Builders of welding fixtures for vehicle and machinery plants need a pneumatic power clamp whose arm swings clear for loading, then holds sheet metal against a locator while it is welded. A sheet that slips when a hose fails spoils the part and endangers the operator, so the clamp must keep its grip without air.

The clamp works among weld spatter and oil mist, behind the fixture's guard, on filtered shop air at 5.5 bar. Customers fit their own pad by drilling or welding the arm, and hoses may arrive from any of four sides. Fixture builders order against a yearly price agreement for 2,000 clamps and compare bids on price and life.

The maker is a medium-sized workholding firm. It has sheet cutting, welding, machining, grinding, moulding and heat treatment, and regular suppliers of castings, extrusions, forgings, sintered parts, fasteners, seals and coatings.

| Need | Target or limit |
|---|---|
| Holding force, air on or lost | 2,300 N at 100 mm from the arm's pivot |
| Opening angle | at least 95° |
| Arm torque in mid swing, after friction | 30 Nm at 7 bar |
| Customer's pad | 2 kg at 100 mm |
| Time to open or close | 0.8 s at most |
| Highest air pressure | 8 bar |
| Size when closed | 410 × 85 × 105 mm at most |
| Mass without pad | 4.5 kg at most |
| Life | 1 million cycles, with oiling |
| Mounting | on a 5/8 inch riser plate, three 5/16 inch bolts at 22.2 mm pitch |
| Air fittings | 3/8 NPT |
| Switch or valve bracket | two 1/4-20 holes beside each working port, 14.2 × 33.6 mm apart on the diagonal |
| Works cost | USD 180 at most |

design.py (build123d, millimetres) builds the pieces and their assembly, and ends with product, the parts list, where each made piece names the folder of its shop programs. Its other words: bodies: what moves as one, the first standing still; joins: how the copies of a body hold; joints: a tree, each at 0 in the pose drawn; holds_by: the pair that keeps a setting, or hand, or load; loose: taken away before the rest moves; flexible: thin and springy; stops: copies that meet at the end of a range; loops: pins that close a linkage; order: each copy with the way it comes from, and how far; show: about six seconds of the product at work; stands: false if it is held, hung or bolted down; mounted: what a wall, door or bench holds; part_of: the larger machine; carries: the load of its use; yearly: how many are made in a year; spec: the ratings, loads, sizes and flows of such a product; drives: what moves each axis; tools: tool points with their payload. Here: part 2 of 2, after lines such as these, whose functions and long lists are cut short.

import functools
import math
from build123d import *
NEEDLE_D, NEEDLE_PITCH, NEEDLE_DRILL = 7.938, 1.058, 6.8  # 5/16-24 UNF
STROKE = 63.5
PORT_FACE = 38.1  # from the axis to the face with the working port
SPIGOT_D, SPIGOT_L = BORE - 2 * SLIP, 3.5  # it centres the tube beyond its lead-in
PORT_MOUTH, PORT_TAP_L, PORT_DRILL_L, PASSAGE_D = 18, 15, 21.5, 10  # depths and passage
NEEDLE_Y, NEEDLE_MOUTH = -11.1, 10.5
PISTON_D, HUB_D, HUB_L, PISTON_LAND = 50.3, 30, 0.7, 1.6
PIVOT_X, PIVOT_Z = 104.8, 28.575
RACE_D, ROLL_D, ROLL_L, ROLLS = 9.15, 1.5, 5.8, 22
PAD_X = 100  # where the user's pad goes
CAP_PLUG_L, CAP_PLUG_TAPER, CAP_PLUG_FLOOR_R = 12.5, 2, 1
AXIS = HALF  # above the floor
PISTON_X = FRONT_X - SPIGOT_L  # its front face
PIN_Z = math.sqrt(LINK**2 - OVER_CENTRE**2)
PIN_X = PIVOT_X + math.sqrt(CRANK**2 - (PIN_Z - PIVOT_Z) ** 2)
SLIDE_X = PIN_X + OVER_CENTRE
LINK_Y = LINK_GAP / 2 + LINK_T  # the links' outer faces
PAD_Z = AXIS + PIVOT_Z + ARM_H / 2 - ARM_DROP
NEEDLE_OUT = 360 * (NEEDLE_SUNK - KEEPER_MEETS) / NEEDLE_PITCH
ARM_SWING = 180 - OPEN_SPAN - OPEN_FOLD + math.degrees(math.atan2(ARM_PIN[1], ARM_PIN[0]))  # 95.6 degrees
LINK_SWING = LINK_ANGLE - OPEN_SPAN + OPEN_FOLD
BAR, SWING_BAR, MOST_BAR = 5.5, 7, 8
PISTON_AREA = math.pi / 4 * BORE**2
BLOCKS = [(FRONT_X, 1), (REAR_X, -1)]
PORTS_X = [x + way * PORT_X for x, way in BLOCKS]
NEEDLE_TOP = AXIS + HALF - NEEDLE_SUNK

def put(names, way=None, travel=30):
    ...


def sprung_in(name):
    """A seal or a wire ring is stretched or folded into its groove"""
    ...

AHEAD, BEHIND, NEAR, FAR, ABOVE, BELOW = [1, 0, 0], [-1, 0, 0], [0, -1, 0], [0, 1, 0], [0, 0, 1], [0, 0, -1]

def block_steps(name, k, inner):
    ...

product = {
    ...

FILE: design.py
    "bodies": {
        "frame": ["Front block-1"],
        "piston": ["Piston-1", "Piston seal-1", "Piston seal-2", "Wear band-1", "Front sleeve-1", "Rear sleeve-1", "Piston rod-1", "Jam nut-1", "Rod end-1", "Link bush-1"],
        "links": ["Link-1", "Link-2", "Link pin-1", "Slide pin-1"],
        "near roller": ["Roller-1", "Roller needles-1"],
        "far roller": ["Roller-2", "Roller needles-2"],
        "arm": ["Arm-1", "Link bush-2"],
        "front needle": ["Cushion needle-1", "Needle O-ring-1"],
        "rear needle": ["Cushion needle-2", "Needle O-ring-2"],
        "front plug": ["Shipping plug-1"],
        "rear plug": ["Shipping plug-2"],
    },
    "joins": [["Link bush-1", "Rod end-1", "press"], ["Link bush-2", "Arm-1", "press"], ["Stop-1", "Far plate-1", "press"],
              *[[pin, link, "press"] for pin in ("Link pin-1", "Slide pin-1") for link in ("Link-1", "Link-2")],
              ["Piston-1", "Piston rod-1", "glue"]],  # locking compound, which also seals the piston's bore
    "joints": [
        {"name": "piston", "type": "slide", "on": "frame", "moves": "piston", "at": [PISTON_X, 0, AXIS], "axis": AHEAD, "range": [-STROKE, 0]},
        {"name": "links", "type": "hinge", "on": "piston", "moves": "links", "at": [SLIDE_X, 0, AXIS], "axis": FAR, "range": [0, LINK_SWING]},
        {"name": "arm", "type": "hinge", "on": "frame", "moves": "arm", "at": [PIVOT_X, 0, AXIS + PIVOT_Z], "axis": FAR, "range": [0, ARM_SWING]},
        *[{"name": name, "type": "hinge", "on": "links", "moves": name, "at": [SLIDE_X, side * (LINK_Y + ROLL_L / 2), AXIS], "axis": FAR}
          for name, side in (("near roller", -1), ("far roller", 1))],
        *[{"name": f"{end} needle", "type": "screw", "on": "frame", "moves": f"{end} needle", "at": [x, NEEDLE_Y, NEEDLE_TOP], "axis": ABOVE, "pitch": NEEDLE_PITCH,
           "range": [-350, NEEDLE_OUT], "holds_by": [f"Needle O-ring-{k}", f"{end.title()} block-1"]} for k, end, x in zip((1, 2), ("front", "rear"), PORTS_X)],
        *[{"name": name, "type": "slide", "on": "frame", "moves": name, "at": [x, -PORT_FACE, AXIS], "axis": NEAR, "range": [0, 2 * CAP_PLUG_L], "loose": True}
          for name, x in zip(("front plug", "rear plug"), PORTS_X)],
    ],
    "loops": [{"between": ["links", "arm"], "at": [PIN_X, 0, AXIS + PIN_Z], "axis": FAR}],
    "stops": [{"joint": "piston", "at": 0, "between": ["Piston-1", "Front block-1"]},
              {"joint": "piston", "at": -STROKE, "between": ["Piston-1", "Rear block-1"]},
              {"joint": "arm", "at": 0, "between": ["Arm-1", "Stop-1"]},
              *[{"joint": f"{end} needle", "at": NEEDLE_OUT, "between": [f"Cushion needle-{k}", f"Snap ring-{k}"]} for k, end in ((1, "front"), (2, "rear"))]],
    # Supply: shop air at 5.5 bar (8 at most) from the fixture's four-way valve. The rear port shuts the clamp and the front port opens it.
    # It has no electric part; the fixture's stop button dumps the air, and the links, past centre, keep the arm shut.
    # The linkage is open: the pivot and both bushes are oiled through their holes, from above and from the front. The fixture's guard keeps hands away from it and from the arm.
    # The forces are those of the closing stroke; the opening one gives 1007 N at 5.5 bar
    "drives": [{"joint": "piston", "by": ["Tube-1", "Piston-1"], "rated": round(PISTON_AREA * BAR / 10), "peak": round(PISTON_AREA * MOST_BAR / 10), "speed": 100}],
    "tools": [{"on": "Arm-1", "at": [PIVOT_X + PAD_X, 0, PAD_Z], "payload_kg": 2}],
    "carries": [{"on": ["Arm-1"], "newtons": 2300}],
    "order": [
        *block_steps("Front block", 1, BEHIND),
        *block_steps("Rear block", 2, AHEAD),
        {"group": "cartridge", "steps": [put("Rod cartridge-1"), sprung_in("Rod seal-1"), sprung_in("Wiper-1"), sprung_in("Cartridge O-ring-1")]},
        {"group": "sealed piston", "steps": [put("Piston-1"), sprung_in("Piston seal-1"), sprung_in("Piston seal-2"), sprung_in("Wear band-1")]},
        {"group": "rod", "steps": [put("Piston rod-1"), put("Front sleeve-1", BEHIND, 60), put("@sealed piston", BEHIND, 40), put("Rear sleeve-1", BEHIND)]},
        *[{"group": f"bolt {k}", "steps": [put(f"Cross bolt-{k}"), put(f"Lock washer-{k - 1}", FAR, 50)]} for k in (2, 3)],
        {"group": "rod end", "steps": [put("Rod end-1"), put("Link bush-1", NEAR)]},
        {"group": "bushed arm", "steps": [put("Arm-1"), put("Link bush-2", NEAR)]},
        {"group": "toggle", "steps": [put("Link-2"), put(["Link pin-1", "Slide pin-1"], NEAR), put("@bushed arm", NEAR), put("@rod end", NEAR), put("Link-1", NEAR)]},
        *[{"group": f"roller {k}", "steps": [put(f"Roller-{k}"), put(f"Roller needles-{k}", way)]} for k, way in ((1, FAR), (2, NEAR))],
        {"group": "far side", "steps": [put("Far plate-1"), put("Stop-1", NEAR)]},
        # The cylinder is stacked in a nest that squares the blocks by their flats and clamps flange to rear block; it is leak-tested there, and stays there until it is bolted.
        put("@front block"), put("@cartridge", AHEAD), put("Flange-1", AHEAD), put("@rod", BEHIND, 160), put("Tube-1", BEHIND, 100), put("@rear block", BEHIND),
        # With the piston on its stop, the rod is turned into the rod end until the slide pin meets a gauge on the flange; the jam nut locks it.
        put("Jam nut-1", AHEAD), put("@toggle", AHEAD), put("@roller 1", NEAR), put("@roller 2", FAR), put("@far side", FAR), put(["Tie bolt-3", "Tie bolt-4"], BEHIND, 170),
        # With the far plate underneath, sleeve and spacers stand in their seats.
        put(["Pivot sleeve-1", "Spacer-1", "Spacer-2", "Spacer-3"], NEAR), put("Near plate-1", NEAR), put(["Tie bolt-1", "Tie bolt-2"], BEHIND, 170),
        put(["Cross bolt-1", "Cross bolt-4", "Ear bolt-1"], NEAR, 50), put("@bolt 2", NEAR, 50), put("@bolt 3", NEAR, 50), put([f"Lock nut-{k}" for k in range(1, 5)], FAR),
        put(["Shipping plug-1", "Shipping plug-2"], NEAR),
    ],
    "show": [{"move": {"front plug": 2 * CAP_PLUG_L, "rear plug": 2 * CAP_PLUG_L}, "seconds": 0.6},
             *[{"move": {"piston": to}, "seconds": 1.4} for to in (-STROKE, 0, -STROKE, 0)]],
    "stands": False,
    "mounted": ["Near plate-1", "Far plate-1"],
    "part_of": "welding fixture",
    "spec": {
        "grams": 4000,
        "mates": [["Front block-1", "3/8 NPT"], ["Rear block-1", "3/8 NPT"]],
        # The least lever on the swing is 26.8: 30 Nm at 5.5 bar without friction; with it, 25 Nm at 5.5 bar and 30 Nm at 7.
        # The pad is shimmed to 2.3 kN at most. The links then push 7.3 kN, and each roller carries 3.6 kN of its static 6.7.
        # With friction of 0.1 to 0.24 in the pins, passing centre takes 470 to 850 N of the piston's 1115, and releasing 350 to 550 N of its 1007.
        "work": [{"drive": "piston", "by": "fluid", "out": "arm", "travel": 95, "newtons": 30000, "rated": round(PISTON_AREA * SWING_BAR / 10)}],
        # Until a sleeve enters its ring, the narrowest place, between the front cushion ring and the rod, has the area of a 9.7 bore.
        "flows": [{"of": "air", "bar": MOST_BAR, "in": [x, -PORT_FACE + PORT_DRILL_L, AXIS], "out": [face - way * 3 * SPIGOT_L, 0, AXIS + HUB_D / 2],
                   "open": {"piston": -STROKE / 2}, "bore": 8} for x, (face, way) in zip(PORTS_X, BLOCKS)],
        "loads": [{"on": "Arm-1", "newtons": 2300, "way": BELOW, "at": [PIVOT_X + PAD_X, 0, PAD_Z]}, {"in": "Tube-1", "bar": MOST_BAR}],
    },
}
